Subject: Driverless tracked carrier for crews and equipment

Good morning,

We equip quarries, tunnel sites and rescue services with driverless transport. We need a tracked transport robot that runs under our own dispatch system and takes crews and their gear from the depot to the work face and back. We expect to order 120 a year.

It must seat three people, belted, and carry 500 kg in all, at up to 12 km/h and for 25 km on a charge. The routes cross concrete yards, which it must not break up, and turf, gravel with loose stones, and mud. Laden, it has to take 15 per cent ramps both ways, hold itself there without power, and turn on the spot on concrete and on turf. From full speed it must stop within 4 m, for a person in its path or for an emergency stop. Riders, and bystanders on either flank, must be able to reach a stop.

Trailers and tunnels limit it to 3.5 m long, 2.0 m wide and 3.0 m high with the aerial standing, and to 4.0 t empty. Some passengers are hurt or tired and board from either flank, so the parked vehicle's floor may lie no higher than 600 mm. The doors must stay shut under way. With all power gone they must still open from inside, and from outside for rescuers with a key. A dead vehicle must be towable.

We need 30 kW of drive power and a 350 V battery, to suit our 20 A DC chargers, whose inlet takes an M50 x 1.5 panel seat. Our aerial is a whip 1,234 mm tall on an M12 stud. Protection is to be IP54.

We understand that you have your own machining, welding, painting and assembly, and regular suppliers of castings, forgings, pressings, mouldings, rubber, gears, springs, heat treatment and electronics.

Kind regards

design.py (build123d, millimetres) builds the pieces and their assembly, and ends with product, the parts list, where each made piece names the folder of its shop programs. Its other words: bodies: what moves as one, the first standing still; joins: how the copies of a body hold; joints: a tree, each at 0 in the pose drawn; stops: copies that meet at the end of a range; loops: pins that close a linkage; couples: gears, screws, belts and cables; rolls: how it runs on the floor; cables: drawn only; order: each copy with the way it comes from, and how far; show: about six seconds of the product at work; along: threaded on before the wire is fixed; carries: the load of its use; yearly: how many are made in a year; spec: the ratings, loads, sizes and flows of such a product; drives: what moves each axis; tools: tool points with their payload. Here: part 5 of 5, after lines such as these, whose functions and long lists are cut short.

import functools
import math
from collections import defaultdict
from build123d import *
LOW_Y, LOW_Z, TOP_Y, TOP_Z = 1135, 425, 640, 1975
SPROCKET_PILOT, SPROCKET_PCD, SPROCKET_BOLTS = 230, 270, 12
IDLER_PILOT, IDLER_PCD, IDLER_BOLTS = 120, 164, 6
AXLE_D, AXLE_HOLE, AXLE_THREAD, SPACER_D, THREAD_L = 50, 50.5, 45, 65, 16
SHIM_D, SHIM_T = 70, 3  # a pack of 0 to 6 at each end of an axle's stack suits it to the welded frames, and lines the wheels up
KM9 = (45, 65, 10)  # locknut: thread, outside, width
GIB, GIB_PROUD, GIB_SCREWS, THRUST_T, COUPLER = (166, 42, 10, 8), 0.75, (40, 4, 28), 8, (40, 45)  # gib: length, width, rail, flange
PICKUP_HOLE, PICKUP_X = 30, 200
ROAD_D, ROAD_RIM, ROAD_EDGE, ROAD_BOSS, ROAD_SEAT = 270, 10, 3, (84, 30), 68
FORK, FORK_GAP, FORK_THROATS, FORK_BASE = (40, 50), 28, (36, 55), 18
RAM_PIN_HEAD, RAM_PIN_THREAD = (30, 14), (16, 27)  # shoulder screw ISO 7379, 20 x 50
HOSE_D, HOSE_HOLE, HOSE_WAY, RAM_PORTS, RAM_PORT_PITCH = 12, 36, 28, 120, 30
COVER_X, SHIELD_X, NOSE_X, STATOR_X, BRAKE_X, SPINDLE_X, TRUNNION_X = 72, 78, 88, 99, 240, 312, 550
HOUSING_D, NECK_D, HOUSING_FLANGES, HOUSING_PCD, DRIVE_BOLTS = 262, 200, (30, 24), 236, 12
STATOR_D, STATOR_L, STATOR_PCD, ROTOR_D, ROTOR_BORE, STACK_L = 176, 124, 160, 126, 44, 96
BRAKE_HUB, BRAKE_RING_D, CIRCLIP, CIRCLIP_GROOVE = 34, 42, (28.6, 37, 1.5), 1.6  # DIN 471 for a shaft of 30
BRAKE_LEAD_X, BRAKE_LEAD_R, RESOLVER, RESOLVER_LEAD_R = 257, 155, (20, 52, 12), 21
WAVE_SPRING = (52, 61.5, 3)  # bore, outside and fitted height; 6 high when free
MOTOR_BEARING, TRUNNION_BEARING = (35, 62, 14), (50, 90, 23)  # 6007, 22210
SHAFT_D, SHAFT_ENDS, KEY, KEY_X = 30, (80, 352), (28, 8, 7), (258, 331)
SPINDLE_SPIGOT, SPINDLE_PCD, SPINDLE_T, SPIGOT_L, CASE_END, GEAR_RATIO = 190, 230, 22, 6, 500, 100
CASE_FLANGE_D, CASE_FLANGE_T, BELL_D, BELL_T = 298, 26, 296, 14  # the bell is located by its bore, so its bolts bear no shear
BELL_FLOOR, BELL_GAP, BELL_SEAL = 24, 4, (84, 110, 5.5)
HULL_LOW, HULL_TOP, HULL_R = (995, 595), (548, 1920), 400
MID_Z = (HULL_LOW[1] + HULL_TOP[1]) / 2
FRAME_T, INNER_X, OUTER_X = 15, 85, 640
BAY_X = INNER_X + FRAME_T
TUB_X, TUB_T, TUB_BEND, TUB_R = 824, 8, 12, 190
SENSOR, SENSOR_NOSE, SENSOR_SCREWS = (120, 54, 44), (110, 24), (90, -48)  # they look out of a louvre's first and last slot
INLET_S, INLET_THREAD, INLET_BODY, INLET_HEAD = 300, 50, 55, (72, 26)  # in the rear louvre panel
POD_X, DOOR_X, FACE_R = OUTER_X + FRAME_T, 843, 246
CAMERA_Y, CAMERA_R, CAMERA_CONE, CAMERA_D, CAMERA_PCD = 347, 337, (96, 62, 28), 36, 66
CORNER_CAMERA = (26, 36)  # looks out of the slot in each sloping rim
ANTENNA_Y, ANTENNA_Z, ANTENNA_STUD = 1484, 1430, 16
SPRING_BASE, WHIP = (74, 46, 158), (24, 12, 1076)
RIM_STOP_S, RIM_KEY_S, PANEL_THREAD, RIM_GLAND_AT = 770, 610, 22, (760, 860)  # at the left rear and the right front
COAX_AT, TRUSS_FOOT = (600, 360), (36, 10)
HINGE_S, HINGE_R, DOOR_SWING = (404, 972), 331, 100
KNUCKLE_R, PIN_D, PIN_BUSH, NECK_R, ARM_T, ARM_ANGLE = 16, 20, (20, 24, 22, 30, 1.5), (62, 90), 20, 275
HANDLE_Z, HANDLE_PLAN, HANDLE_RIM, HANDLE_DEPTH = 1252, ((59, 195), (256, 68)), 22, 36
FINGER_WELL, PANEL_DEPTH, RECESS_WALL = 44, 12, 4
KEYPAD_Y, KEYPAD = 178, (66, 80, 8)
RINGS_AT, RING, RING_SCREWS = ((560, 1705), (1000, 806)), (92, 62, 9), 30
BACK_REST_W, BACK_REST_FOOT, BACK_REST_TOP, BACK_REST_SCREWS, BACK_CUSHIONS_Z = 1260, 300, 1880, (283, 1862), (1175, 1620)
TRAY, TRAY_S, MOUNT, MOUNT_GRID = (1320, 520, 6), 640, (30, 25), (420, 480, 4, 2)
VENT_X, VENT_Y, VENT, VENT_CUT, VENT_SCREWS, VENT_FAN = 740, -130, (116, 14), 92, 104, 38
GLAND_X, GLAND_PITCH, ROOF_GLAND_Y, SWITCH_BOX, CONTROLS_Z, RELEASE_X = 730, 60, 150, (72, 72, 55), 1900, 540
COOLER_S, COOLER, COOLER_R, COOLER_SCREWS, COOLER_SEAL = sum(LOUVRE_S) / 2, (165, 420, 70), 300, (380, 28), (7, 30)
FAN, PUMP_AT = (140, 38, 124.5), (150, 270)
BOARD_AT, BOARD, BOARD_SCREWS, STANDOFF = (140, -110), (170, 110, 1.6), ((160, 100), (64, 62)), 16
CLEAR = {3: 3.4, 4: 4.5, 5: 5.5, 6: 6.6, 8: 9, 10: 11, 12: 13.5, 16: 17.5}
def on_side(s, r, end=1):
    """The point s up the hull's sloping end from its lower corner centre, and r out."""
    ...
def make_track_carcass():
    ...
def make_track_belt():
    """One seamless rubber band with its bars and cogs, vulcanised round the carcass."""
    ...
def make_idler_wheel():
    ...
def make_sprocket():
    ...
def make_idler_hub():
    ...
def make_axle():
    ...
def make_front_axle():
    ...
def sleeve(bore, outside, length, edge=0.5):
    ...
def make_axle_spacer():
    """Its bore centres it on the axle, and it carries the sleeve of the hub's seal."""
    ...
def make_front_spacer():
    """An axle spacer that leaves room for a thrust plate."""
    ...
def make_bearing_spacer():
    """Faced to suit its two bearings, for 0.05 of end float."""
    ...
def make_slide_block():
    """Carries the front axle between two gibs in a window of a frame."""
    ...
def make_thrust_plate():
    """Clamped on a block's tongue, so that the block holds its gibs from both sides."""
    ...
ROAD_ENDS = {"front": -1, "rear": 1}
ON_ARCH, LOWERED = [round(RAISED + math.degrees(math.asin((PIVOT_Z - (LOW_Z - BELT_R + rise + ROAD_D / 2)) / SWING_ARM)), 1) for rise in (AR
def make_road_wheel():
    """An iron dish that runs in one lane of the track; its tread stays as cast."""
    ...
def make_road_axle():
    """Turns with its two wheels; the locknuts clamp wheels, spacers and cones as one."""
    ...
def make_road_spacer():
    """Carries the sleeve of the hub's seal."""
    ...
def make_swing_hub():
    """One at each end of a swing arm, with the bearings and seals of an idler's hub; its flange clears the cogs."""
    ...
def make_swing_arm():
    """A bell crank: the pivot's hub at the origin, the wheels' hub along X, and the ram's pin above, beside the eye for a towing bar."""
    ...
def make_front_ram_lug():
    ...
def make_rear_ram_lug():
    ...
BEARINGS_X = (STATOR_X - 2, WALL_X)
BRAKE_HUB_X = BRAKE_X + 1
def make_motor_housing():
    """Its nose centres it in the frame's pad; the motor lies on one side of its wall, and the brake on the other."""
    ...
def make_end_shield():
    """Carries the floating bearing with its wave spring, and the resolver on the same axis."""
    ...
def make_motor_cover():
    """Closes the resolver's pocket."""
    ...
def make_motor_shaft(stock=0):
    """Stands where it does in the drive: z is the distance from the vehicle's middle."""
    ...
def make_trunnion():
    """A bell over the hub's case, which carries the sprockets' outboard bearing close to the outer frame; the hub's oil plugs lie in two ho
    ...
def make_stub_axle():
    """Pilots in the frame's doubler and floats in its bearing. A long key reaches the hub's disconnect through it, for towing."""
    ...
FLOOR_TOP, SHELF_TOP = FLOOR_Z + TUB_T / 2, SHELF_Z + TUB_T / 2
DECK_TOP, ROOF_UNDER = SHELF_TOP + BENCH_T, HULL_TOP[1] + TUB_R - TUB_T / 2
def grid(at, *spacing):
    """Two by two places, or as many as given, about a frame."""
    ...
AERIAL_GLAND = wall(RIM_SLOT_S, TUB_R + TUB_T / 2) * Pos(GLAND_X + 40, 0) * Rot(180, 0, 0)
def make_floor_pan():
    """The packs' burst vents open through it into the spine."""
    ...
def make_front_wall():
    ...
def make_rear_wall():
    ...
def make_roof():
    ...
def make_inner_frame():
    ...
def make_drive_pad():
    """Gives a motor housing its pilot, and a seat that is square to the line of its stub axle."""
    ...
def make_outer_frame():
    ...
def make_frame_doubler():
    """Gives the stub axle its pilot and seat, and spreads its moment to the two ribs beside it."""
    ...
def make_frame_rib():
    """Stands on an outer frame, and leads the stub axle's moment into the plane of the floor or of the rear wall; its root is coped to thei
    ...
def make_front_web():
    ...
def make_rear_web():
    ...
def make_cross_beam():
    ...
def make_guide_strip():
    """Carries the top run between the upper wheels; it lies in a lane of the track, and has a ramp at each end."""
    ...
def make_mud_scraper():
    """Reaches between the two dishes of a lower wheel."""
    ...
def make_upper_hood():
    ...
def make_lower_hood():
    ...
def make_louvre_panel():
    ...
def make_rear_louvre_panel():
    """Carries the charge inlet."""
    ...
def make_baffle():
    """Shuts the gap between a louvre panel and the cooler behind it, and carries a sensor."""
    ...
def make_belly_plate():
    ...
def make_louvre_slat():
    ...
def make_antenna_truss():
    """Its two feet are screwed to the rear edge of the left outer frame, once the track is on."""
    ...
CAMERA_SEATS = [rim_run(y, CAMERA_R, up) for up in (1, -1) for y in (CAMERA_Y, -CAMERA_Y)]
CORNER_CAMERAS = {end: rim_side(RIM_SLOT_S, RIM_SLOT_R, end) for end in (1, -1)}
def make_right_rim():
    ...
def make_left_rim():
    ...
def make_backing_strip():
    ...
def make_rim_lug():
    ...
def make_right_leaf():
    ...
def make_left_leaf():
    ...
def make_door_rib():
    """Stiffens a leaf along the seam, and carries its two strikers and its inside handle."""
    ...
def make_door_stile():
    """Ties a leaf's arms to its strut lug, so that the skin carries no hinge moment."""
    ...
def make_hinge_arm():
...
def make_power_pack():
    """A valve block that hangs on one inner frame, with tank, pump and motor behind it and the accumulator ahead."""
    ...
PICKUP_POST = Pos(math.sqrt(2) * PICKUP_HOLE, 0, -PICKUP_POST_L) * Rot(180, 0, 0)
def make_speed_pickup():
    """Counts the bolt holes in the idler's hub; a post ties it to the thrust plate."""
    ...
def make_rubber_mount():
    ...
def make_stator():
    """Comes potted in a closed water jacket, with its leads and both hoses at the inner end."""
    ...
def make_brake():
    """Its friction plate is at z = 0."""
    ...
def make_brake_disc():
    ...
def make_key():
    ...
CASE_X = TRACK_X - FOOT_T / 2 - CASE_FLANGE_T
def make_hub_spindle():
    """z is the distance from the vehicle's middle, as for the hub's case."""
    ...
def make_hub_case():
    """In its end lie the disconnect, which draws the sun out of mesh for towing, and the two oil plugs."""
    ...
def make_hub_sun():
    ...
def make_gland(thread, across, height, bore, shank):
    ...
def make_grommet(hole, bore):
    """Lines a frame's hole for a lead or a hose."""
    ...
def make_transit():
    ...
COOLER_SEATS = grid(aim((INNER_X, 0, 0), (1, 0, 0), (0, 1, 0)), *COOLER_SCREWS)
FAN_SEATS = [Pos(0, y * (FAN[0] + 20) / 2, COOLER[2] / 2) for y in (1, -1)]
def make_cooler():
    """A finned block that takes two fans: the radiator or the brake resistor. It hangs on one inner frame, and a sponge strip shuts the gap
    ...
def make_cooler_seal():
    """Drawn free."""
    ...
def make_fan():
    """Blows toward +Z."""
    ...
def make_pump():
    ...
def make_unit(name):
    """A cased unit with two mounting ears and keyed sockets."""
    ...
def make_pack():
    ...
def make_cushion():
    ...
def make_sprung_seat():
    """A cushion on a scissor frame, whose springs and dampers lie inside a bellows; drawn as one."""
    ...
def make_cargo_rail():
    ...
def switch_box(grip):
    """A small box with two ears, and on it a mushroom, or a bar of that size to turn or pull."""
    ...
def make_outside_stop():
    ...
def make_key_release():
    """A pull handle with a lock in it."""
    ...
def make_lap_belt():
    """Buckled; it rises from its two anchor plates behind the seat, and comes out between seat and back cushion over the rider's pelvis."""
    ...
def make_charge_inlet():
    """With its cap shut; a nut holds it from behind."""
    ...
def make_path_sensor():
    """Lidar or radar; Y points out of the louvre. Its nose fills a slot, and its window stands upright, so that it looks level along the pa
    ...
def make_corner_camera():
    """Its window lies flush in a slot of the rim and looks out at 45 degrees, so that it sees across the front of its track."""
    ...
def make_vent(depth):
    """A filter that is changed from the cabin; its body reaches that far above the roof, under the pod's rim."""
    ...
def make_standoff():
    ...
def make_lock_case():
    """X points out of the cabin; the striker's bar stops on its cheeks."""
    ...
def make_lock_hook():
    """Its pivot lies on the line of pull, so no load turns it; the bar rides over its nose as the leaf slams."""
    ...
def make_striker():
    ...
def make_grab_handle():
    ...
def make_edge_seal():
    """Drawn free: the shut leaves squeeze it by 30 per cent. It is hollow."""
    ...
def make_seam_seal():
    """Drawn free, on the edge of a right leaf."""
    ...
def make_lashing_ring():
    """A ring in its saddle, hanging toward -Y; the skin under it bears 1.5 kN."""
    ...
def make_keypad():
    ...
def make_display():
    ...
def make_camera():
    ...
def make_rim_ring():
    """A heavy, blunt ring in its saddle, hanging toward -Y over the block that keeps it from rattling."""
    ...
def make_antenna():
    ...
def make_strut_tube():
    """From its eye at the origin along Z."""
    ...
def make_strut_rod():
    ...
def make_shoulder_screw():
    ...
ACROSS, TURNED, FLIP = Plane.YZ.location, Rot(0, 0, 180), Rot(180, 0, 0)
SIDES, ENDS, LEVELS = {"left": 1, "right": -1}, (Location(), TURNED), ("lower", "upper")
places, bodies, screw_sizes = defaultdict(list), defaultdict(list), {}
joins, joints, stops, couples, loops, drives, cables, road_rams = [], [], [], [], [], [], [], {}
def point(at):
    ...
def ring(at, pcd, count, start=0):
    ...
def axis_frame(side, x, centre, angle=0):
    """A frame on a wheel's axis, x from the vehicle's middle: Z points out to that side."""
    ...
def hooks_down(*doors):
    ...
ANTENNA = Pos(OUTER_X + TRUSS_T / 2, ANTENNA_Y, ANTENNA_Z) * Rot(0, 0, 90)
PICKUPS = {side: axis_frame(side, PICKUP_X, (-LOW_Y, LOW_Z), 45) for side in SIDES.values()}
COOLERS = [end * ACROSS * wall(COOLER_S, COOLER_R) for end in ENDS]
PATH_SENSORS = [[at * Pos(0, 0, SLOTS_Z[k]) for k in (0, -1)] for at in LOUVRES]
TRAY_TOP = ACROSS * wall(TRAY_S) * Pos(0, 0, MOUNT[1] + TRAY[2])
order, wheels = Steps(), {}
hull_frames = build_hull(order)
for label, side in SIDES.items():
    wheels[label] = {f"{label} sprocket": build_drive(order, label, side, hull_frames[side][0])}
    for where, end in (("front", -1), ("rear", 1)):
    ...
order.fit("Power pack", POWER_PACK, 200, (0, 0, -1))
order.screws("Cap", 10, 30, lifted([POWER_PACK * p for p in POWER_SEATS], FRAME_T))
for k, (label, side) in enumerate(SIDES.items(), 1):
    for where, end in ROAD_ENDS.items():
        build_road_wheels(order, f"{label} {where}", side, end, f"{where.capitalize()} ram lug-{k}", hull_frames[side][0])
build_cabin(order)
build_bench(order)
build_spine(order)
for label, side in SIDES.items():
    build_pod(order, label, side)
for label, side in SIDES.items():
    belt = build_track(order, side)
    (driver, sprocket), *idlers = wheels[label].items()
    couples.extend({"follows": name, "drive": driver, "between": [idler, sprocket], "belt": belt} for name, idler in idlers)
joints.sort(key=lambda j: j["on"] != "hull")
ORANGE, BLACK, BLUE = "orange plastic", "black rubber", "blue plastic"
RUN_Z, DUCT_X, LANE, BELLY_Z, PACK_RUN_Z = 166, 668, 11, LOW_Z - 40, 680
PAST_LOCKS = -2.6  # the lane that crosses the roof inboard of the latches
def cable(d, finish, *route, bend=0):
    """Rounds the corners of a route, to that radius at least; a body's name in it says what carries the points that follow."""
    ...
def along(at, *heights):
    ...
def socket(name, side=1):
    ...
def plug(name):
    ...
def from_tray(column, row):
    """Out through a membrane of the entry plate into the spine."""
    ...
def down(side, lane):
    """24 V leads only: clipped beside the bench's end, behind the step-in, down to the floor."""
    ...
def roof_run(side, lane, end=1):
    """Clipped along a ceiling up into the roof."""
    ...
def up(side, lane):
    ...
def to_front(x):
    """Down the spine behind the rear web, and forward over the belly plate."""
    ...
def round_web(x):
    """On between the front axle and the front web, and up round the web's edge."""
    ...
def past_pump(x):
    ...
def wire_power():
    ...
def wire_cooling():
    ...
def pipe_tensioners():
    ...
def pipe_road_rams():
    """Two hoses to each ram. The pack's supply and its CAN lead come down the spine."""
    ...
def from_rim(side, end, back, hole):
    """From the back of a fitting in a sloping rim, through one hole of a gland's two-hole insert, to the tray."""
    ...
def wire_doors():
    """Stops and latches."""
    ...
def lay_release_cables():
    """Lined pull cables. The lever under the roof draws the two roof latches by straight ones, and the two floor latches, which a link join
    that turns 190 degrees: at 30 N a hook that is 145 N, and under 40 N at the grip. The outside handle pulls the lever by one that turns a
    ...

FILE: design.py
def wire_sensors():
    cable(7, BLACK, *socket("Computer"), *plug("computer")[::-1])
    cable(6, BLACK, *socket("Computer"), *socket("Radio")[::-1])
    eye, inboard = on_side(*COAX_AT), OUTER_X - 6
    cable(6, BLACK, *socket("Radio"), *[TRAY_TOP * Pos(x, y, 90) for x, y in ((DUCT_X - 40, 310), (GLAND_X + 40, 310))], *along(ACROSS * AERIAL_GLAND, -60, 50),
          (POD_X + 30, *eye), (OUTER_X - 25, *eye), (inboard, *on_side(COAX_AT[0], HULL_R + 10)),
          (inboard, ANTENNA_Y - 90, ANTENNA_Z - 70), (inboard, ANTENNA_Y - 90, ANTENNA_Z + 12), ANTENNA * Pos(-SPRING_BASE[0] / 2 + 1, 0, 8))
    for where, end, cooler, (radar, lidar) in zip(("rear", "front"), (1, -1), COOLERS, PATH_SENSORS):
        top, foot = [[at * Pos(SENSOR[0] / 2 - 8, -28, up * (SENSOR[2] / 2 + z)) for z in (30, 0)] for at, up in ((lidar, 1), (radar, -1))]
        behind = [cooler * Pos(FAN[0] / 2 + 8, y, 80) for y in (-COOLER[1] / 2 - 20, COOLER[1] / 2 + 30)]
        cable(5, BLACK, *socket("Computer"), *from_tray(end, 3), *past_pump(-20) * (end < 0), *behind, *top)
        cable(5, BLACK, *plug(f"{where} radar"), *from_tray(2 * end, 3), *[*to_front(-25), *round_web(-25)] * (end < 0), *foot)
    for label, side in SIDES.items():
        flank = ENDS[side < 0] * ACROSS
        for hand, seat in CORNER_CAMERAS.items():
            cable(5, BLACK, *from_rim(side, side * hand, along(flank * seat, -CORNER_CAMERA[1], -CORNER_CAMERA[1] - 30), 1), *socket("Computer")[::-1])
        for lane, seat in enumerate(CAMERA_SEATS):
            back = along(flank * seat, -CAMERA_BACK - 30, -CAMERA_BACK)
            _, y, z = back[1].position
            if z > MID_Z:
                gland = Pos(side * (GLAND_X + math.copysign(GLAND_PITCH / 2, y)), ROOF_GLAND_Y, HULL_TOP[1] + TUB_R)
                cable(6, BLACK, *socket("Computer"), *up(side, lane + 1), *along(gland, -50, 75), *back)
            else:
                gland = Pos(side * GLAND_X, CAMERA_Y - GLAND_PITCH * (y < 0), FLOOR_TOP)
                under = [(side * GLAND_X, y + 80, FLOOR_TOP - 90)] * (y < 0)
                cable(6, BLACK, *socket("Computer"), *down(side, lane + 2), *along(gland * Pos(0, 120), 8), *along(gland, 40, -90), *under, *back)
        block = along(axis_frame(side, 0, (-LOW_Y, LOW_Z)) * Pos(PICKUP_HOLE, -side * PICKUP_HOLE), 15, BAY_X + 40)
        cable(5, BLACK, *socket("Computer"), *from_tray(0, -(side < 0)), *to_front(20 * side),
              (side * 15, -LOW_Y + 130, LOW_Z - 150), (side * 15, -LOW_Y + 20, LOW_Z - 130), f"{label} tensioner", *block, PICKUPS[side] * Pos(50, -50 * side, -90), *along(PICKUPS[side] * Pos(IDLER_PCD / 2, 0), -50, -12))
        pad = flank * Pos(KEYPAD_Y, HANDLE_Z, DOOR_X - PANEL_DEPTH)
        route = up(side, 3)[:3] if side > 0 else [*up(side, PAST_LOCKS), *roof_run(side, PAST_LOCKS, -1)[::-1]]
        loop = [flank * Pos(*on_side(s, r), x) for s, r, x in ((900, 160, 760), (660, 160, 770), (480, 150, 795), (660, 120, 820))]
        cable(5, BLACK, *socket("Computer"), *route, *loop[:3], f"{label} {'rear' if side > 0 else 'front'} door", loop[3], pad * Pos(180, 0, -14), pad * Pos(100, 0, -30), *along(pad, -30, 0))


wire_power()
wire_cooling()
pipe_tensioners()
pipe_road_rams()
wire_doors()
lay_release_cables()
wire_sensors()


def copies(piece, shape=None):
    shape = shape or make_screw(*screw_sizes[piece])
    return [at * shape for at in places[piece]]


if __name__ == "__main__":
    assembly = Compound(children=[
        *copies("Floor pan", make_floor_pan()),  # Floor pan
        *copies("Belt bulkhead", make_belt_bulkhead()),  # Belt bulkhead
        *copies("Belt bar", make_belt_bar()),  # Belt bar
        *copies("Rear wall", make_rear_wall()),  # Rear wall
        *copies("Front wall", make_front_wall()),  # Front wall
        *copies("Roof", make_roof()),  # Roof
        *copies("Inner frame", make_inner_frame()),  # Inner frame
        *copies("Outer frame", make_outer_frame()),  # Outer frame
        *copies("Frame doubler", make_frame_doubler()),  # Frame doubler
        *copies("Drive pad", make_drive_pad()),  # Drive pad
        *copies("Frame rib", make_frame_rib()),  # Frame rib
        *copies("Front web", make_front_web()),  # Front web
        *copies("Rear web", make_rear_web()),  # Rear web
        *copies("Gib", make_gib()),  # Gib
        *copies("Cross beam", make_cross_beam()),  # Cross beam
        *copies("Guide strip", make_guide_strip()),  # Guide strip
        *copies("Mud scraper", make_mud_scraper()),  # Mud scraper
        *copies("Axle shim", sleeve(AXLE_D + 0.5, SHIM_D, SHIM_T, 0.1)),  # Axle shim
        *copies("Axle", make_axle()),  # Axle
        *copies("Locknut KM9", make_locknut(*KM9)),  # Locknut KM9
        *copies("Motor shaft", make_motor_shaft()),  # Motor shaft
        *copies("Motor rotor", sleeve(ROTOR_BORE, ROTOR_D, STACK_L)),  # Motor rotor
        *copies("Motor bearing inner ring", make_floating_ring(MOTOR_BEARING, inner=True)),  # Motor bearing inner ring
        *copies("Motor bearing outer ring", make_floating_ring(MOTOR_BEARING, inner=False)),  # Motor bearing outer ring
        *copies("Wave spring", sleeve(*WAVE_SPRING, 0.2)),  # Wave spring
        *copies("Key", make_key()),  # Key
        *copies("Motor housing", make_motor_housing()),  # Motor housing
        *copies("Motor stator", make_stator()),  # Motor stator
        *copies("End shield", make_end_shield()),  # End shield
        *copies("Brake", make_brake()),  # Brake
        *copies("Brake disc", make_brake_disc()),  # Brake disc
        *copies("Brake ring", sleeve(SHAFT_D + 0.1, BRAKE_RING_D, BRAKE_HUB_X - BEARINGS_X[1] - MOTOR_BEARING[2], 0.2)),  # Brake ring
        *copies("Circlip", make_circlip()),  # Circlip
        *copies("Resolver rotor", sleeve(RESOLVER[0], 32, RESOLVER[2])),  # Resolver rotor
        *copies("Motor cover", make_motor_cover()),  # Motor cover
        *copies("Resolver stator", sleeve(33, RESOLVER[1], RESOLVER[2])),  # Resolver stator
        *copies("Hub spindle", make_hub_spindle()),  # Hub spindle
        *copies("Hub case", make_hub_case()),  # Hub case
        *copies("Hub sun", make_hub_sun()),  # Hub sun
        *copies("Sprocket", make_sprocket()),  # Sprocket
        *copies("Trunnion", make_trunnion()),  # Trunnion
        *copies("Bell seal", sleeve(*BELL_SEAL)),  # Bell seal
        *copies("Trunnion bearing inner ring", make_floating_ring(TRUNNION_BEARING, inner=True)),  # Trunnion bearing inner ring
        *copies("Trunnion bearing outer ring", make_floating_ring(TRUNNION_BEARING, inner=False)),  # Trunnion bearing outer ring
        *copies("Stub axle", make_stub_axle()),  # Stub axle
        *copies("Stub plug", make_stub_plug()),  # Stub plug
        *copies("Cable gland", make_gland(*GLAND)),  # Cable gland
        *copies("Small gland", make_gland(*SMALL_GLAND)),  # Small gland
        *copies("Idler hub", make_idler_hub()),  # Idler hub
        *copies("Bearing spacer", make_bearing_spacer()),  # Bearing spacer
        *copies("Idler bearing inner ring", make_cone()),  # Idler bearing inner ring
        *copies("Idler bearing outer ring", make_cup()),  # Idler bearing outer ring
        *copies("Hub seal", make_hub_seal()),  # Hub seal
        *copies("Axle spacer", make_axle_spacer()),  # Axle spacer
        *copies("Front spacer", make_front_spacer()),  # Front spacer
        *copies("Idler wheel", make_idler_wheel()),  # Idler wheel
        *copies("Speed pickup", make_speed_pickup()),  # Speed pickup
        *copies("Slide block", make_slide_block()),  # Slide block
        *copies("Thrust plate", make_thrust_plate()),  # Thrust plate
        *copies("Rod coupler", make_rod_coupler()),  # Rod coupler
        *copies("Cylinder barrel", make_cylinder_barrel()),  # Cylinder barrel
        *copies("Cylinder ram", make_cylinder_ram()),  # Cylinder ram
        *copies("Accumulator", make_accumulator()),  # Accumulator
        *copies("Front axle", make_front_axle()),  # Front axle
        *copies("Grommet", make_grommet(CLEAR[10], 6.2)),  # Grommet
        *copies("Front ram lug", make_front_ram_lug()),  # Front ram lug
        *copies("Rear ram lug", make_rear_ram_lug()),  # Rear ram lug
        *copies("Swing arm", make_swing_arm()),  # Swing arm
        *copies("Swing hub", make_swing_hub()),  # Swing hub
        *copies("Road axle", make_road_axle()),  # Road axle
        *copies("Road spacer", make_road_spacer()),  # Road spacer
        *copies("Road wheel", make_road_wheel()),  # Road wheel
        *copies("Road ram barrel", make_road_ram_barrel()),  # Road ram barrel
        *copies("Road ram rod", make_road_ram_rod()),  # Road ram rod
        *copies("Ram pin", make_ram_pin()),  # Ram pin
        *copies("Nut M16", make_nut(16, 24, 14.8, 19.6)),  # Nut M16
        *copies("Power pack", make_power_pack()),  # Power pack
        *copies("Hose grommet", make_grommet(HOSE_HOLE, HOSE_WAY)),  # Hose grommet
        *copies("Cable transit", make_transit()),  # Cable transit
        *copies("Rubber mount", make_rubber_mount()),  # Rubber mount
        *copies("Tray", make_tray()),  # Tray
        *copies("Computer", make_unit("Computer")),  # Computer
        *copies("Junction box", make_unit("Junction box")),  # Junction box
        *copies("Radio", make_unit("Radio")),  # Radio
        *copies("Backup battery", make_unit("Backup battery")),  # Backup battery
        *copies("Inverter", make_unit("Inverter")),  # Inverter
        *copies("Converter", make_unit("Converter")),  # Converter
        *copies("Standoff", make_standoff()),  # Standoff
        *copies("Safety board", make_safety_board()),  # Safety board
        *copies("Cabin fan", make_vent(VENT_FAN)),  # Cabin fan
        *copies("Cabin vent", make_vent(10)),  # Cabin vent
        *copies("Cargo rail", make_cargo_rail()),  # Cargo rail
        *copies("Battery pack", make_pack()),  # Battery pack
        *copies("Bench", make_bench()),  # Bench
        *copies("Bench rib", make_bench_rib()),  # Bench rib
        *copies("Bench end", make_bench_end()),  # Bench end
        *copies("Electrics casing", make_electrics_casing()),  # Electrics casing
        *copies("Lead guard", make_lead_guard()),  # Lead guard
        *copies("Lap belt", make_lap_belt()),  # Lap belt
        *copies("Sprung seat", make_sprung_seat()),  # Sprung seat
        *copies("Cushion", make_cushion()),  # Cushion
        *copies("Back rest", make_back_rest()),  # Back rest
        *copies("Stop button", switch_box(None)),  # Stop button
        *copies("Main switch", switch_box((60, 14, 16))),  # Main switch
        *copies("Release handle", switch_box((20, 130, 16))),  # Release handle
        *copies("Outside stop", make_outside_stop()),  # Outside stop
        *copies("Key release", make_key_release()),  # Key release
        *copies("Panel nut", make_nut(PANEL_THREAD, 28, 5, 6)),  # Panel nut
        *copies("Charge inlet", make_charge_inlet()),  # Charge inlet
        *copies("Inlet nut", make_nut(INLET_THREAD, 60, 5, 6)),  # Inlet nut
        *copies("Radiator", make_cooler()),  # Radiator
        *copies("Fan", make_fan()),  # Fan
        *copies("Brake resistor", make_cooler()),  # Brake resistor
        *copies("Pump", make_pump()),  # Pump
        *copies("Cooler seal", make_cooler_seal()),  # Cooler seal
        *copies("Belly plate", make_belly_plate()),  # Belly plate
        *copies("Upper hood", make_upper_hood()),  # Upper hood
        *copies("Lower hood", make_lower_hood()),  # Lower hood
        *copies("Louvre panel", make_louvre_panel()),  # Louvre panel
        *copies("Rear louvre panel", make_rear_louvre_panel()),  # Rear louvre panel
        *copies("Louvre slat", make_louvre_slat()),  # Louvre slat
        *copies("Baffle", make_baffle()),  # Baffle
        *copies("Lidar", make_path_sensor()),  # Lidar
        *copies("Safety radar", make_path_sensor()),  # Safety radar
        *copies("Edge seal", make_edge_seal()),  # Edge seal
        *copies("Right rim", make_right_rim()),  # Right rim
        *copies("Left rim", make_left_rim()),  # Left rim
        *copies("Backing strip", make_backing_strip()),  # Backing strip
        *copies("Rim lug", make_rim_lug()),  # Rim lug
        *copies("Right leaf", make_right_leaf()),  # Right leaf
        *copies("Door stile", make_door_stile()),  # Door stile
        *copies("Strut lug", make_strut_lug()),  # Strut lug
        *copies("Hinge arm", make_hinge_arm()),  # Hinge arm
        *copies("Door rib", make_door_rib()),  # Door rib
        *copies("Keypad recess", make_keypad_recess()),  # Keypad recess
        *copies("Corner eye", make_corner_eye()),  # Corner eye
        *copies("Hinge pin", make_hinge_pin()),  # Hinge pin
        *copies("Slot plug", make_slot_plug()),  # Slot plug
        *copies("Upper bracket", make_upper_bracket()),  # Upper bracket
        *copies("Lower bracket", make_lower_bracket()),  # Lower bracket
        *copies("Lashing ring", make_lashing_ring()),  # Lashing ring
        *copies("Rim ring", make_rim_ring()),  # Rim ring
        *copies("Warning bar", make_warning_bar()),  # Warning bar
        *copies("Nut M8", make_nut(8, 13, 6.8, 9.2)),  # Nut M8
        *copies("Striker", make_striker()),  # Striker
        *copies("Grab handle", make_grab_handle()),  # Grab handle
        *copies("Keypad", make_keypad()),  # Keypad
        *copies("Display", make_display()),  # Display
        *copies("Seam seal", make_seam_seal()),  # Seam seal
        *copies("Strut tube", make_strut_tube()),  # Strut tube
        *copies("Strut rod", make_strut_rod()),  # Strut rod
        *copies("Shoulder screw", make_shoulder_screw()),  # Shoulder screw
        *copies("Strut post", make_strut_post()),  # Strut post
        *copies("Lock case", make_lock_case()),  # Lock case
        *copies("Lock hook", make_lock_hook()),  # Lock hook
        *copies("Hinge lug", make_hinge_lug()),  # Hinge lug
        *copies("Hinge bush", make_bush(*PIN_BUSH)),  # Hinge bush
        *copies("Hinge cover", make_hinge_cover()),  # Hinge cover
        *copies("Left leaf", make_left_leaf()),  # Left leaf
        *copies("Handle recess", make_handle_recess()),  # Handle recess

        *copies("Upper hasp", make_upper_hasp()),  # Upper hasp
        *copies("Lower hasp", make_lower_hasp()),  # Lower hasp
        *copies("Camera pod", make_camera_pod()),  # Camera pod
        *copies("Camera", make_camera()),  # Camera
        *copies("Corner camera", make_corner_camera()),  # Corner camera
        *copies("Rim plate", make_rim_plate()),  # Rim plate
        *copies("Track carcass", make_track_carcass()),  # Track carcass
        *copies("Track belt", make_track_belt()),  # Track belt
        *copies("Antenna truss", make_antenna_truss()),  # Antenna truss
        *copies("Antenna", make_antenna()),  # Antenna
        *copies("Button screw M5x14"),  # Button screw M5x14
        *copies("Button screw M6x8"),  # Button screw M6x8
        *copies("Button screw M6x12"),  # Button screw M6x12
        *copies("Button screw M6x16"),  # Button screw M6x16
        *copies("Button screw M6x20"),  # Button screw M6x20
        *copies("Button screw M6x25"),  # Button screw M6x25
        *copies("Button screw M8x16"),  # Button screw M8x16
        *copies("Button screw M8x20"),  # Button screw M8x20
        *copies("Button screw M8x30"),  # Button screw M8x30
        *copies("Cap screw M3x6"),  # Cap screw M3x6
        *copies("Cap screw M4x10"),  # Cap screw M4x10
        *copies("Cap screw M4x20"),  # Cap screw M4x20
        *copies("Cap screw M4x45"),  # Cap screw M4x45
        *copies("Cap screw M6x50"),  # Cap screw M6x50
        *copies("Cap screw M8x14"),  # Cap screw M8x14
        *copies("Cap screw M8x25"),  # Cap screw M8x25
        *copies("Cap screw M8x45"),  # Cap screw M8x45
        *copies("Cap screw M8x70"),  # Cap screw M8x70
        *copies("Cap screw M10x16"),  # Cap screw M10x16
        *copies("Cap screw M10x25"),  # Cap screw M10x25
        *copies("Cap screw M10x30"),  # Cap screw M10x30
        *copies("Cap screw M10x40"),  # Cap screw M10x40
        *copies("Cap screw M12x35"),  # Cap screw M12x35
        *copies("Cap screw M12x45"),  # Cap screw M12x45
        *copies("Cap screw M16x45"),  # Cap screw M16x45
        *copies("Cap screw M16x55"),  # Cap screw M16x55
        *copies("Countersunk screw M6x16"),  # Countersunk screw M6x16
        *copies("Countersunk screw M6x25"),  # Countersunk screw M6x25
        *copies("Countersunk screw M6x30"),  # Countersunk screw M6x30
        *copies("Countersunk screw M8x20"),  # Countersunk screw M8x20
        *copies("Countersunk screw M8x25"),  # Countersunk screw M8x25
        *copies("Countersunk screw M8x80"),  # Countersunk screw M8x80
        *copies("Hex screw M6x12"),  # Hex screw M6x12
        *copies("Hex screw M8x25"),  # Hex screw M8x25
    ])

PLATE, ALLOY, STEEL, SHAFT_STEEL = "aluminium 5052-H32", "aluminium 6061-T6", "structural steel S355", "alloy steel 42CrMo4"
PIN_STEEL, CAST_IRON, CAST_ALLOY = "stainless steel 303", "ductile iron", "aluminium A356"
TRACK_RUBBER, SEAL_RUBBER = "rubber NR", "rubber EPDM"
DARK, GREY = "#26272a paint", "#5c5e61 paint"
MADE = {(PLATE, DARK): ("Floor pan", "Front wall", "Rear wall", "Roof", "Inner frame", "Outer frame", "Right rim", "Left rim", "Rim lug",
                        "Backing strip", "Rim plate", "Belly plate", "Bench", "Bench end", "Back rest", "Electrics casing", "Frame doubler", "Frame rib", "Front web", "Rear web",
                        "Drive pad", "Belt bulkhead", "Lead guard", "Front ram lug", "Rear ram lug"),
        (PLATE, GREY): ("Right leaf", "Left leaf", "Upper hood", "Lower hood", "Louvre panel", "Rear louvre panel", "Louvre slat", "Baffle", "Hinge arm", "Strut lug", "Strut post"),
        (PLATE, "aluminium"): ("Tray",),
        (ALLOY, DARK): ("Antenna truss", "Cross beam", "Belt bar", "Bench rib", "Hinge cover", "Warning bar", "Camera pod", "Lower bracket"),
        (ALLOY, GREY): ("Door rib", "Door stile", "Upper hasp", "Lower hasp", "Corner eye", "Handle recess", "Keypad recess"),
        (ALLOY, "dark grey anodised aluminium"): ("Idler hub", "Swing hub", "Motor housing", "End shield", "Motor cover", "Trunnion", "Hinge lug"),
        (CAST_IRON, "#46484b paint"): ("Idler wheel", "Sprocket", "Road wheel"),
        (STEEL, DARK): ("Mud scraper", "Swing arm"),
        (STEEL, "blackened steel"): ("Axle spacer", "Front spacer", "Road spacer"),
        (STEEL, "zinc steel"): ("Bearing spacer", "Slide block", "Thrust plate"),
        (SHAFT_STEEL, "blackened steel"): ("Axle", "Front axle", "Stub axle", "Road axle"),
        (SHAFT_STEEL, "steel"): ("Motor shaft",),
        (PIN_STEEL, "stainless steel"): ("Hinge pin",),
        ("HDPE", "black plastic"): ("Guide strip",),
        (CAST_ALLOY, DARK): ("Upper bracket",),
        (TRACK_RUBBER, "#3c3d3f rubber"): ("Track belt",),
        (SEAL_RUBBER, BLACK): ("Slot plug",),
        ("FR4", "green"): ("Safety board",)}
pieces = {name: {"folder": name.lower().replace(" ", "_"), "material": material, "finish": finish} for (material, finish), names in MADE.items() for name in names}
for name, (kind, d, length) in screw_sizes.items():  # all go in with thread-locker, which also seals the cabin's tapped holes
    pieces[name] = {"bought": f"{dict(Cap='ISO4762', Button='ISO7380', Countersunk='ISO10642', Hex='ISO4017')[kind]} M{d}x{length}", "finish": "blackened steel"}
pieces["Nut M8"] = {"bought": "ISO7040 M8"}
pieces["Nut M16"] = {"bought": "ISO7040 M16"}


def thread(d, length, spots=(Location(),), male=False, pitch=None):
    """Threads that run from those frames toward their -Z."""
    return [{"male": male, "d": d, "pitch": pitch or COARSE[d], "from": point(at), "to": point(at * Pos(0, 0, -length))} for at in spots]


def buy(bought, material, finish, parts, threads=()):
    """One bought part or unit: its pieces and their grams."""
    for name, grams in parts.items():
        pieces[name] = {"bought": bought, "material": material, "finish": finish, "grams": grams}
    if threads:
        pieces[next(iter(parts))]["threads"] = threads


COOLER_THREADS = thread(8, 14, COOLER_SEATS) + thread(4, 12, [p for at in FAN_SEATS for p in grid(at, FAN[2], FAN[2])])
buy("endless steel-cord conveyor belt ST 1000, 490 x 32, 9.2 m", "rubber NR", BLACK, {"Track carcass": 180000})
buy(f"three-stage planetary hub reducer {GEAR_RATIO}:1, 9000 N m, with tapered bearings, face seal, and a towing disconnect and oil plugs in its end", "steel", DARK, {"Hub spindle": 21000, "Hub case": 26000, "Hub sun": 2000},
    thread(16, SPINDLE_T, ring(Pos(0, 0, SPINDLE_X) * FLIP, SPINDLE_PCD, DRIVE_BOLTS, 15)))
pieces["Hub case"]["threads"] = thread(16, CASE_FLANGE_T, ring(Pos(0, 0, CASE_X + CASE_FLANGE_T), SPROCKET_PCD, SPROCKET_BOLTS, 180 / SPROCKET_BOLTS))
buy("frameless PM motor in its water jacket, 350 V 15 kW, 60 N m rated, 150 N m peak, 8400 rpm with field weakening, with thermistor", "steel", "steel", {"Motor stator": 9500, "Motor rotor": 7800},
    thread(6, 15, ring(Pos(0, 0, STATOR_L), STATOR_PCD, 6)))
buy("spring-applied brake size 14, 24 V 50 W, 35 N m, balanced for 8400 rpm, with friction plate", "steel", "zinc steel", {"Brake": 6700, "Brake disc": 500})
buy("spacer ring 30 x 42 x 4", "steel", "steel", {"Brake ring": 21})
buy("circlip DIN 471 30 x 1.5", "spring steel", "blackened steel", {"Circlip": 3})
pieces["Circlip"]["flexible"] = True
buy("sponge ring 84 x 110 x 5.5", "rubber NBR", BLACK, {"Bell seal": 8})
buy("push-in plug for a bore of 22", "rubber EPDM", BLACK, {"Stub plug": 8})
buy("pack of shims DIN 988 50 x 70, 3 thick as drawn", "steel", "steel", {"Axle shim": 43})
buy("self-lubricating L-gib 166 x 42, graphite-plugged", "phosphor bronze", "bronze", {"Gib": 660})
buy("self-aligning rod coupler M16, 1.5 of float and 2 degrees, 20 kN", "steel", "zinc steel", {"Rod coupler": 380}, thread(16, 16, male=True) + thread(16, 18, [Pos(0, 0, COUPLER[1])]))
buy("wave spring 52 x 61.5, 6 free, 250 N at 3", "spring steel", "steel", {"Wave spring": 8})
buy("frameless resolver, size 21", "steel", "steel", {"Resolver stator": 90, "Resolver rotor": 40})
buy("tapered roller bearing 30210", "steel", "steel", {"Idler bearing inner ring": 360, "Idler bearing outer ring": 190})
buy("spherical roller bearing 22210 C3, greased", "steel", "steel", {"Trunnion bearing inner ring": 360, "Trunnion bearing outer ring": 250})
buy("ball bearing 6007-2RZ C3", "steel", "steel", {"Motor bearing inner ring": 70, "Motor bearing outer ring": 85})
buy("cassette shaft seal 65 x 90 x 13, whose lips and dirt labyrinth run on its own stainless sleeve", "rubber NBR", BLACK, {"Hub seal": 130})
buy("self-locking bearing nut KM9, M45 x 1.5", "steel", "zinc steel", {"Locknut KM9": 120}, thread(KM9[0], KM9[2], [FLIP], pitch=1.5))
buy("parallel key DIN 6885 A 8 x 7 x 28", "steel", "steel", {"Key": 12})
buy("flanged self-lubricating plain bearing 20 x 24 x 22", "phosphor bronze", "bronze", {"Hinge bush": 31})
buy("hydraulic ram 32 x 110 stroke, 350 bar", "steel", DARK, {"Cylinder ram": 840, "Cylinder barrel": 1600}, thread(16, 16, male=True))
buy("diaphragm accumulator 1.0 l, 160 bar of nitrogen, on its block with filler, gauge and 210 bar relief valve", "steel", DARK, {"Accumulator": 5000})
buy("double-acting hydraulic cylinder 40/22 x 95 stroke, 250 bar, cushioned, with a fork at each end", "steel", DARK, {"Road ram barrel": 1900, "Road ram rod": 1200})
buy("shoulder screw ISO 7379 20 x 50, M16, 12.9, hardened and ground", "steel", "zinc steel", {"Ram pin": 235}, thread(*RAM_PIN_THREAD, [Pos(0, 0, -FORK[1])], male=True))
buy("hydraulic power pack 350 V 1.1 kW, 3.5 l/min at 165 bar, 2 l tank, with CAN controller, seat valves, a release screw in its mounting face that opens them all to the tank by hand, pressure sensor, 210 bar relief valve and 1.0 l accumulator at 160 bar, IP67",
    "aluminium", DARK, {"Power pack": 19000}, thread(10, 20, POWER_SEATS))
buy("push-in grommet 28 x 36 x 15", "rubber EPDM", BLACK, {"Hose grommet": 8})
buy("inductive speed sensor M12, 24 V, on its bracket", "stainless steel", "stainless steel", {"Speed pickup": 600}, thread(8, 25, [PICKUP_POST]))
buy("rubber mount 30 x 25, M8 stud and nut", "rubber NR", BLACK, {"Rubber mount": 45}, thread(8, TUB_T, male=True) + thread(8, 10, [Pos(0, 0, MOUNT[1])]))
buy("cable gland M20 x 1.5", "brass", "nickel", {"Cable gland": 40}, thread(GLAND[0], TUB_T, male=True, pitch=1.5))
buy("cable gland M12 x 1.5", "brass", "nickel", {"Small gland": 14}, thread(SMALL_GLAND[0], SMALL_GLAND[4], male=True, pitch=1.5))
buy("push-in grommet 6 x 11 x 15", "rubber EPDM", BLACK, {"Grommet": 1})
buy("cable entry plate, 25 membranes, with its gasket, IP66", "PA6-GF30", "black plastic", {"Cable transit": 260})
buy("roof filter fan 92 x 92, 24 V 5 W, 50 m3/h, with its gasket, IP55", "ABS V0", "black plastic", {"Cabin fan": 320})
buy("roof outlet filter 92 x 92, with its gasket, IP55", "ABS V0", "black plastic", {"Cabin vent": 120})
buy("finger-safe panel charge inlet 450 V DC 20 A, M50, with locking cap and interlock, IP67", "PA6-GF30", "black plastic", {"Charge inlet": 280},
    thread(INLET_THREAD, INLET_BODY, male=True, pitch=1.5))
buy("panel nut M50 x 1.5", "brass", "nickel", {"Inlet nut": 45}, thread(INLET_THREAD, 6, [FLIP], pitch=1.5))
buy("water radiator 420 x 165 x 70, 3 kW", "aluminium", DARK, {"Radiator": 3600}, COOLER_THREADS)
buy("forced-air brake resistor 6 ohm, 8 kW with its fans, 20 kW for 20 s, with thermal cut-out", "aluminium", DARK, {"Brake resistor": 8500}, COOLER_THREADS)
buy("sponge strip 7 x 30, by the metre", "silicone", BLACK, {"Cooler seal": 30})
buy("fan 140 x 38, 24 V 20 W, IP68", "PBT-GF30", "black plastic", {"Fan": 480})
buy("coolant pump 24 V 45 W with bladder tank and filler", "PPS-GF40", "black plastic", {"Pump": 950}, thread(8, 13, grid(FLIP, 60, 0, 2, 1)))
buy("lithium iron phosphate pack 175 V 100 Ah in a gas-tight case, with burst vent, protection, thermistors and service fuse", "aluminium", "grey paint", {"Battery pack": 150000})
buy("junction box 350 V: 125 A fuse, branch fuses, precharge, two contactors, an unswitched 5 A branch for the converter, insulation monitor, brake chopper", "aluminium", "aluminium", {"Junction box": 6500})
buy("water-cooled inverter 350 V, 60 A rated, 160 A peak, isolated 24 V control port, safe torque off", "aluminium", "aluminium", {"Inverter": 5500})
buy("DC-DC converter 350 V to 24 V 600 W", "aluminium", "aluminium", {"Converter": 2100})
buy("backup battery 24 V 10 Ah with protection, thermistor and fuse", "ABS V0", "black plastic", {"Backup battery": 2600})
buy("rugged computer 24 V 90 W with inertial unit", "aluminium", "black anodised aluminium", {"Computer": 4200})
buy("radio, satellite receiver and two-channel radio stop 24 V 20 W", "aluminium", "black anodised aluminium", {"Radio": 800})
buy("whip antenna on a spring base, M12 stud", "glass fibre", DARK, {"Antenna": 1500}, thread(12, ANTENNA_STUD, male=True))
buy("wide-angle camera 36 mm, 12 V 2 W, IP69", "aluminium", "black plastic", {"Camera": 110})
buy("wide-angle flush camera, 12 V 2 W, IP69", "aluminium", "black plastic", {"Corner camera": 70})
buy("solid-state lidar, 90 x 60 degrees, 50 m, 24 V 12 W, IP67", "aluminium", "black plastic", {"Lidar": 450})
buy("safety radar that detects people, 90 degrees, 6 m, 24 V 6 W, two NC contacts and CAN, IP67", "PBT-GF30", "black plastic", {"Safety radar": 350})
buy("keypad with display, 24 V 2 W, IP67", "zinc", "black plastic", {"Keypad": 180, "Display": 4}, thread(4, 7, grid(FLIP, 0, KEYPAD[1] - 20, 1, 2)))
pieces["Display"].update(material="glass", finish="white plastic")
buy("emergency stop button, two NC contacts, in its box", "PC", "yellow plastic", {"Stop button": 220})
buy("panel emergency stop button 22 mm, two NC contacts, IP69", "PC", "red plastic", {"Outside stop": 60}, thread(PANEL_THREAD, PANEL_BODY, male=True, pitch=1.5))
buy("key-locked pull handle 22 mm for a release cable, IP67", "stainless steel", "stainless steel", {"Key release": 220}, thread(PANEL_THREAD, PANEL_BODY, male=True, pitch=1.5))
buy("panel nut M22 x 1.5", "brass", "nickel", {"Panel nut": 12}, thread(PANEL_THREAD, 6, [FLIP], pitch=1.5))
buy("battery main switch 24 V 50 A, in its box", "PC", "black plastic", {"Main switch": 260})
buy("inside release lever 4:1, for three pull cables and one from the outside handle", "PA6-GF30", "black plastic", {"Release handle": 280})
buy("slam latch 9 kN, sprung shut, with 24 V 12 W release solenoid, cable release and shut switch", "steel", "zinc steel", {"Lock case": 780, "Lock hook": 110})
buy("loop striker, 10 mm bar, 9 kN", "steel", "zinc steel", {"Striker": 190})
buy("grab handle 220", "aluminium", "black anodised aluminium", {"Grab handle": 190})
buy("two-point lap belt with buckle and steel anchor brackets", "fabric", "black fabric", {"Lap belt": 650})
buy("damped gas strut 22/10, 700 N, with two eyes, which locks at full stretch against 2 kN", "steel", "black paint", {"Strut tube": 380, "Strut rod": 240})
buy("shoulder screw 10 x 12, M8", "steel", "blackened steel", {"Shoulder screw": 22}, thread(8, 10, male=True))
buy("forged lashing ring in its saddle", "steel", DARK, {"Lashing ring": 240}, thread(6, 12.5, grid(FLIP, RING_SCREWS, 0, 2, 1)))
buy("heavy forged lashing ring in its saddle, with keeper block", "steel", DARK, {"Rim ring": 400}, thread(6, 12.5, grid(FLIP, RING_SCREWS, 0, 2, 1)))
buy("cargo rail 34 x 11 x 1200", "aluminium", "aluminium", {"Cargo rail": 950})
buy("standoff M3 x 16", "brass", "nickel", {"Standoff": 3}, thread(3, TRAY[2], male=True) + thread(3, 7, [Pos(0, 0, STANDOFF)]))
buy("bench seat 1200 x 400 on a low scissor suspension, 50 of travel, 2.5 Hz, damped", "steel", "black fabric", {"Sprung seat": 23000})
buy("seat cushion 1200 x 390 x 45", "foam", "black fabric", {"Cushion": 1700})
buy("hollow sponge edge seal 20 x 18.5, 50 N/m, by the metre", "rubber EPDM", BLACK, {"Edge seal": 1100})
buy("sponge strip 6.7 x 8, by the metre", "rubber EPDM", BLACK, {"Seam seal": 45})


LEFT_DOORS = ("left front door", "left rear door")
UNLATCHED = hooks_down(*LEFT_DOORS)
SWING_ARMS, ROAD_WHEELS = [[f"{label} {where} {part}" for label in SIDES for where in ROAD_ENDS] for part in ("swing arm", "road wheel")]
SHOW_RUN = 1500
product = {
    "name": "Tracked transport robot",
    "yearly": 120,
    "pieces": pieces,
    "bodies": dict(bodies),
    "joins": joins,
    "joints": joints,
    "stops": stops,
    "loops": loops,
    "couples": couples,
    # 100:1 at 94 per cent: 12 km/h at 8400 rpm; 29 kN of pull rated, up to 3.4 km/h. The inverters stop at 95 N m, which is what the hubs bear.
    # It drives and steers on its road wheels: the computer frees the brakes only once the power pack reads its full pressure, with all four rams at their stops.
    # They are raised only at standstill. If the pressure is lost, the hull sinks onto its corner wheels, and the computer stops it.
    # With full packs the resistor takes 8 kW, so the computer then holds a 15 per cent descent to 8 km/h.
    "drives": drives,
    "rolls": {"along": [0, -1, 0], "wheels": [[f"{label} sprocket", wheels[label][f"{label} sprocket"]] for label in SIDES]},
    "tools": [{"on": "Bench-1", "at": [0, BACK_REST_FOOT, DECK_TOP], "payload_kg": 500}],
    "carries": [{"on": ["Floor pan-1"], "newtons": 5000}, {"on": ["Bench-1"], "newtons": 5000}],
    # 350 V, 100 A rated and 260 A peak: two packs in series -> junction box (fuse, precharge, contactors) -> two inverters, the brake resistor and the power pack (4 A, on a branch fuse); the charge inlet feeds the same box.
    # The converter is fed ahead of the contactors, so the packs keep the 24 V up while the robot is parked or stopped.
    # Neither pole is earthed; the cases are bonded to the hull, those on the tray by the green strap.
    # 24 V, 25 A: converter with backup battery -> main switch -> safety board (20 A fuse, five branch fuses) -> all that follows.
    # Each motor: its inverter (160 A peak), by three 16 mm2 leads; resolver and thermistor by a screened lead to the same inverter.
    # Each swing arm: its ram, by two hoses from the power pack, whose own controller works pump and valves and has a CAN lead to the junction box. Without power its seat valves stay shut, until its release screw opens them for towing.
    # Each brake (2.1 A), both contactors (1.5 A), each flank's four latch solenoids (2 A, for a second, at standstill only), pump and five fans (5.4 A):
    # an output and a cable of the safety board. The latches' plus comes through a relay of its own, which can only close while the stop relays have dropped.
    # The controller reads back the latches' plus and both brakes' switched leads, so that one lead to earth or one shorted switch is found and opens nothing.
    # Inside stop, two outside stops, radio stop and both safety radars: in series, in two channels, to the board's force-guided relays, which cut the contactors,
    # the brakes' supply and the inverters' torque enable, and stay off until they are reset. The doors stay latched.
    # A radar (0.25 A, from the board) looks 6 m along the path at 12 km/h, where 2.5 m stop the robot; its field shrinks with the speed.
    # Computer (6 A, CAN to the board, radars, inverters and packs): two lidars, twelve cameras, two speed pickups, two keypads and the radio, each by its own lead.
    # Air: front louvre -> duct -> radiator -> two fans -> spine -> two fans -> resistor -> duct -> rear louvre; holes in the inner frames open the spine between them.
    # Water: pump -> left motor -> right motor -> right inverter -> left inverter -> radiator -> pump.
    # Leads that share a way are drawn on one line, and their clips are left out
    "cables": cables,
    "order": order,
    "show": [{"move": dict.fromkeys(SWING_ARMS, ON_ARCH), "seconds": 0.8},
             {"move": {"roll": SHOW_RUN, **dict.fromkeys(ROAD_WHEELS, round(math.degrees(2 * SHOW_RUN / ROAD_D)))}, "seconds": 2},
             {"move": dict.fromkeys(SWING_ARMS, 0), "seconds": 0.8},
             {"move": UNLATCHED, "seconds": 0.4},
             {"move": dict.fromkeys(LEFT_DOORS, DOOR_SWING), "seconds": 1.2},
             {"move": dict.fromkeys(LEFT_DOORS, 0), "seconds": 1},
             {"move": dict.fromkeys(UNLATCHED, 0), "seconds": 0.4}],
    "spec": {"grams": 3500000,
             "size": [None, 3120, None], "volts": 350, "watts": 30000, "ip": 54},
}
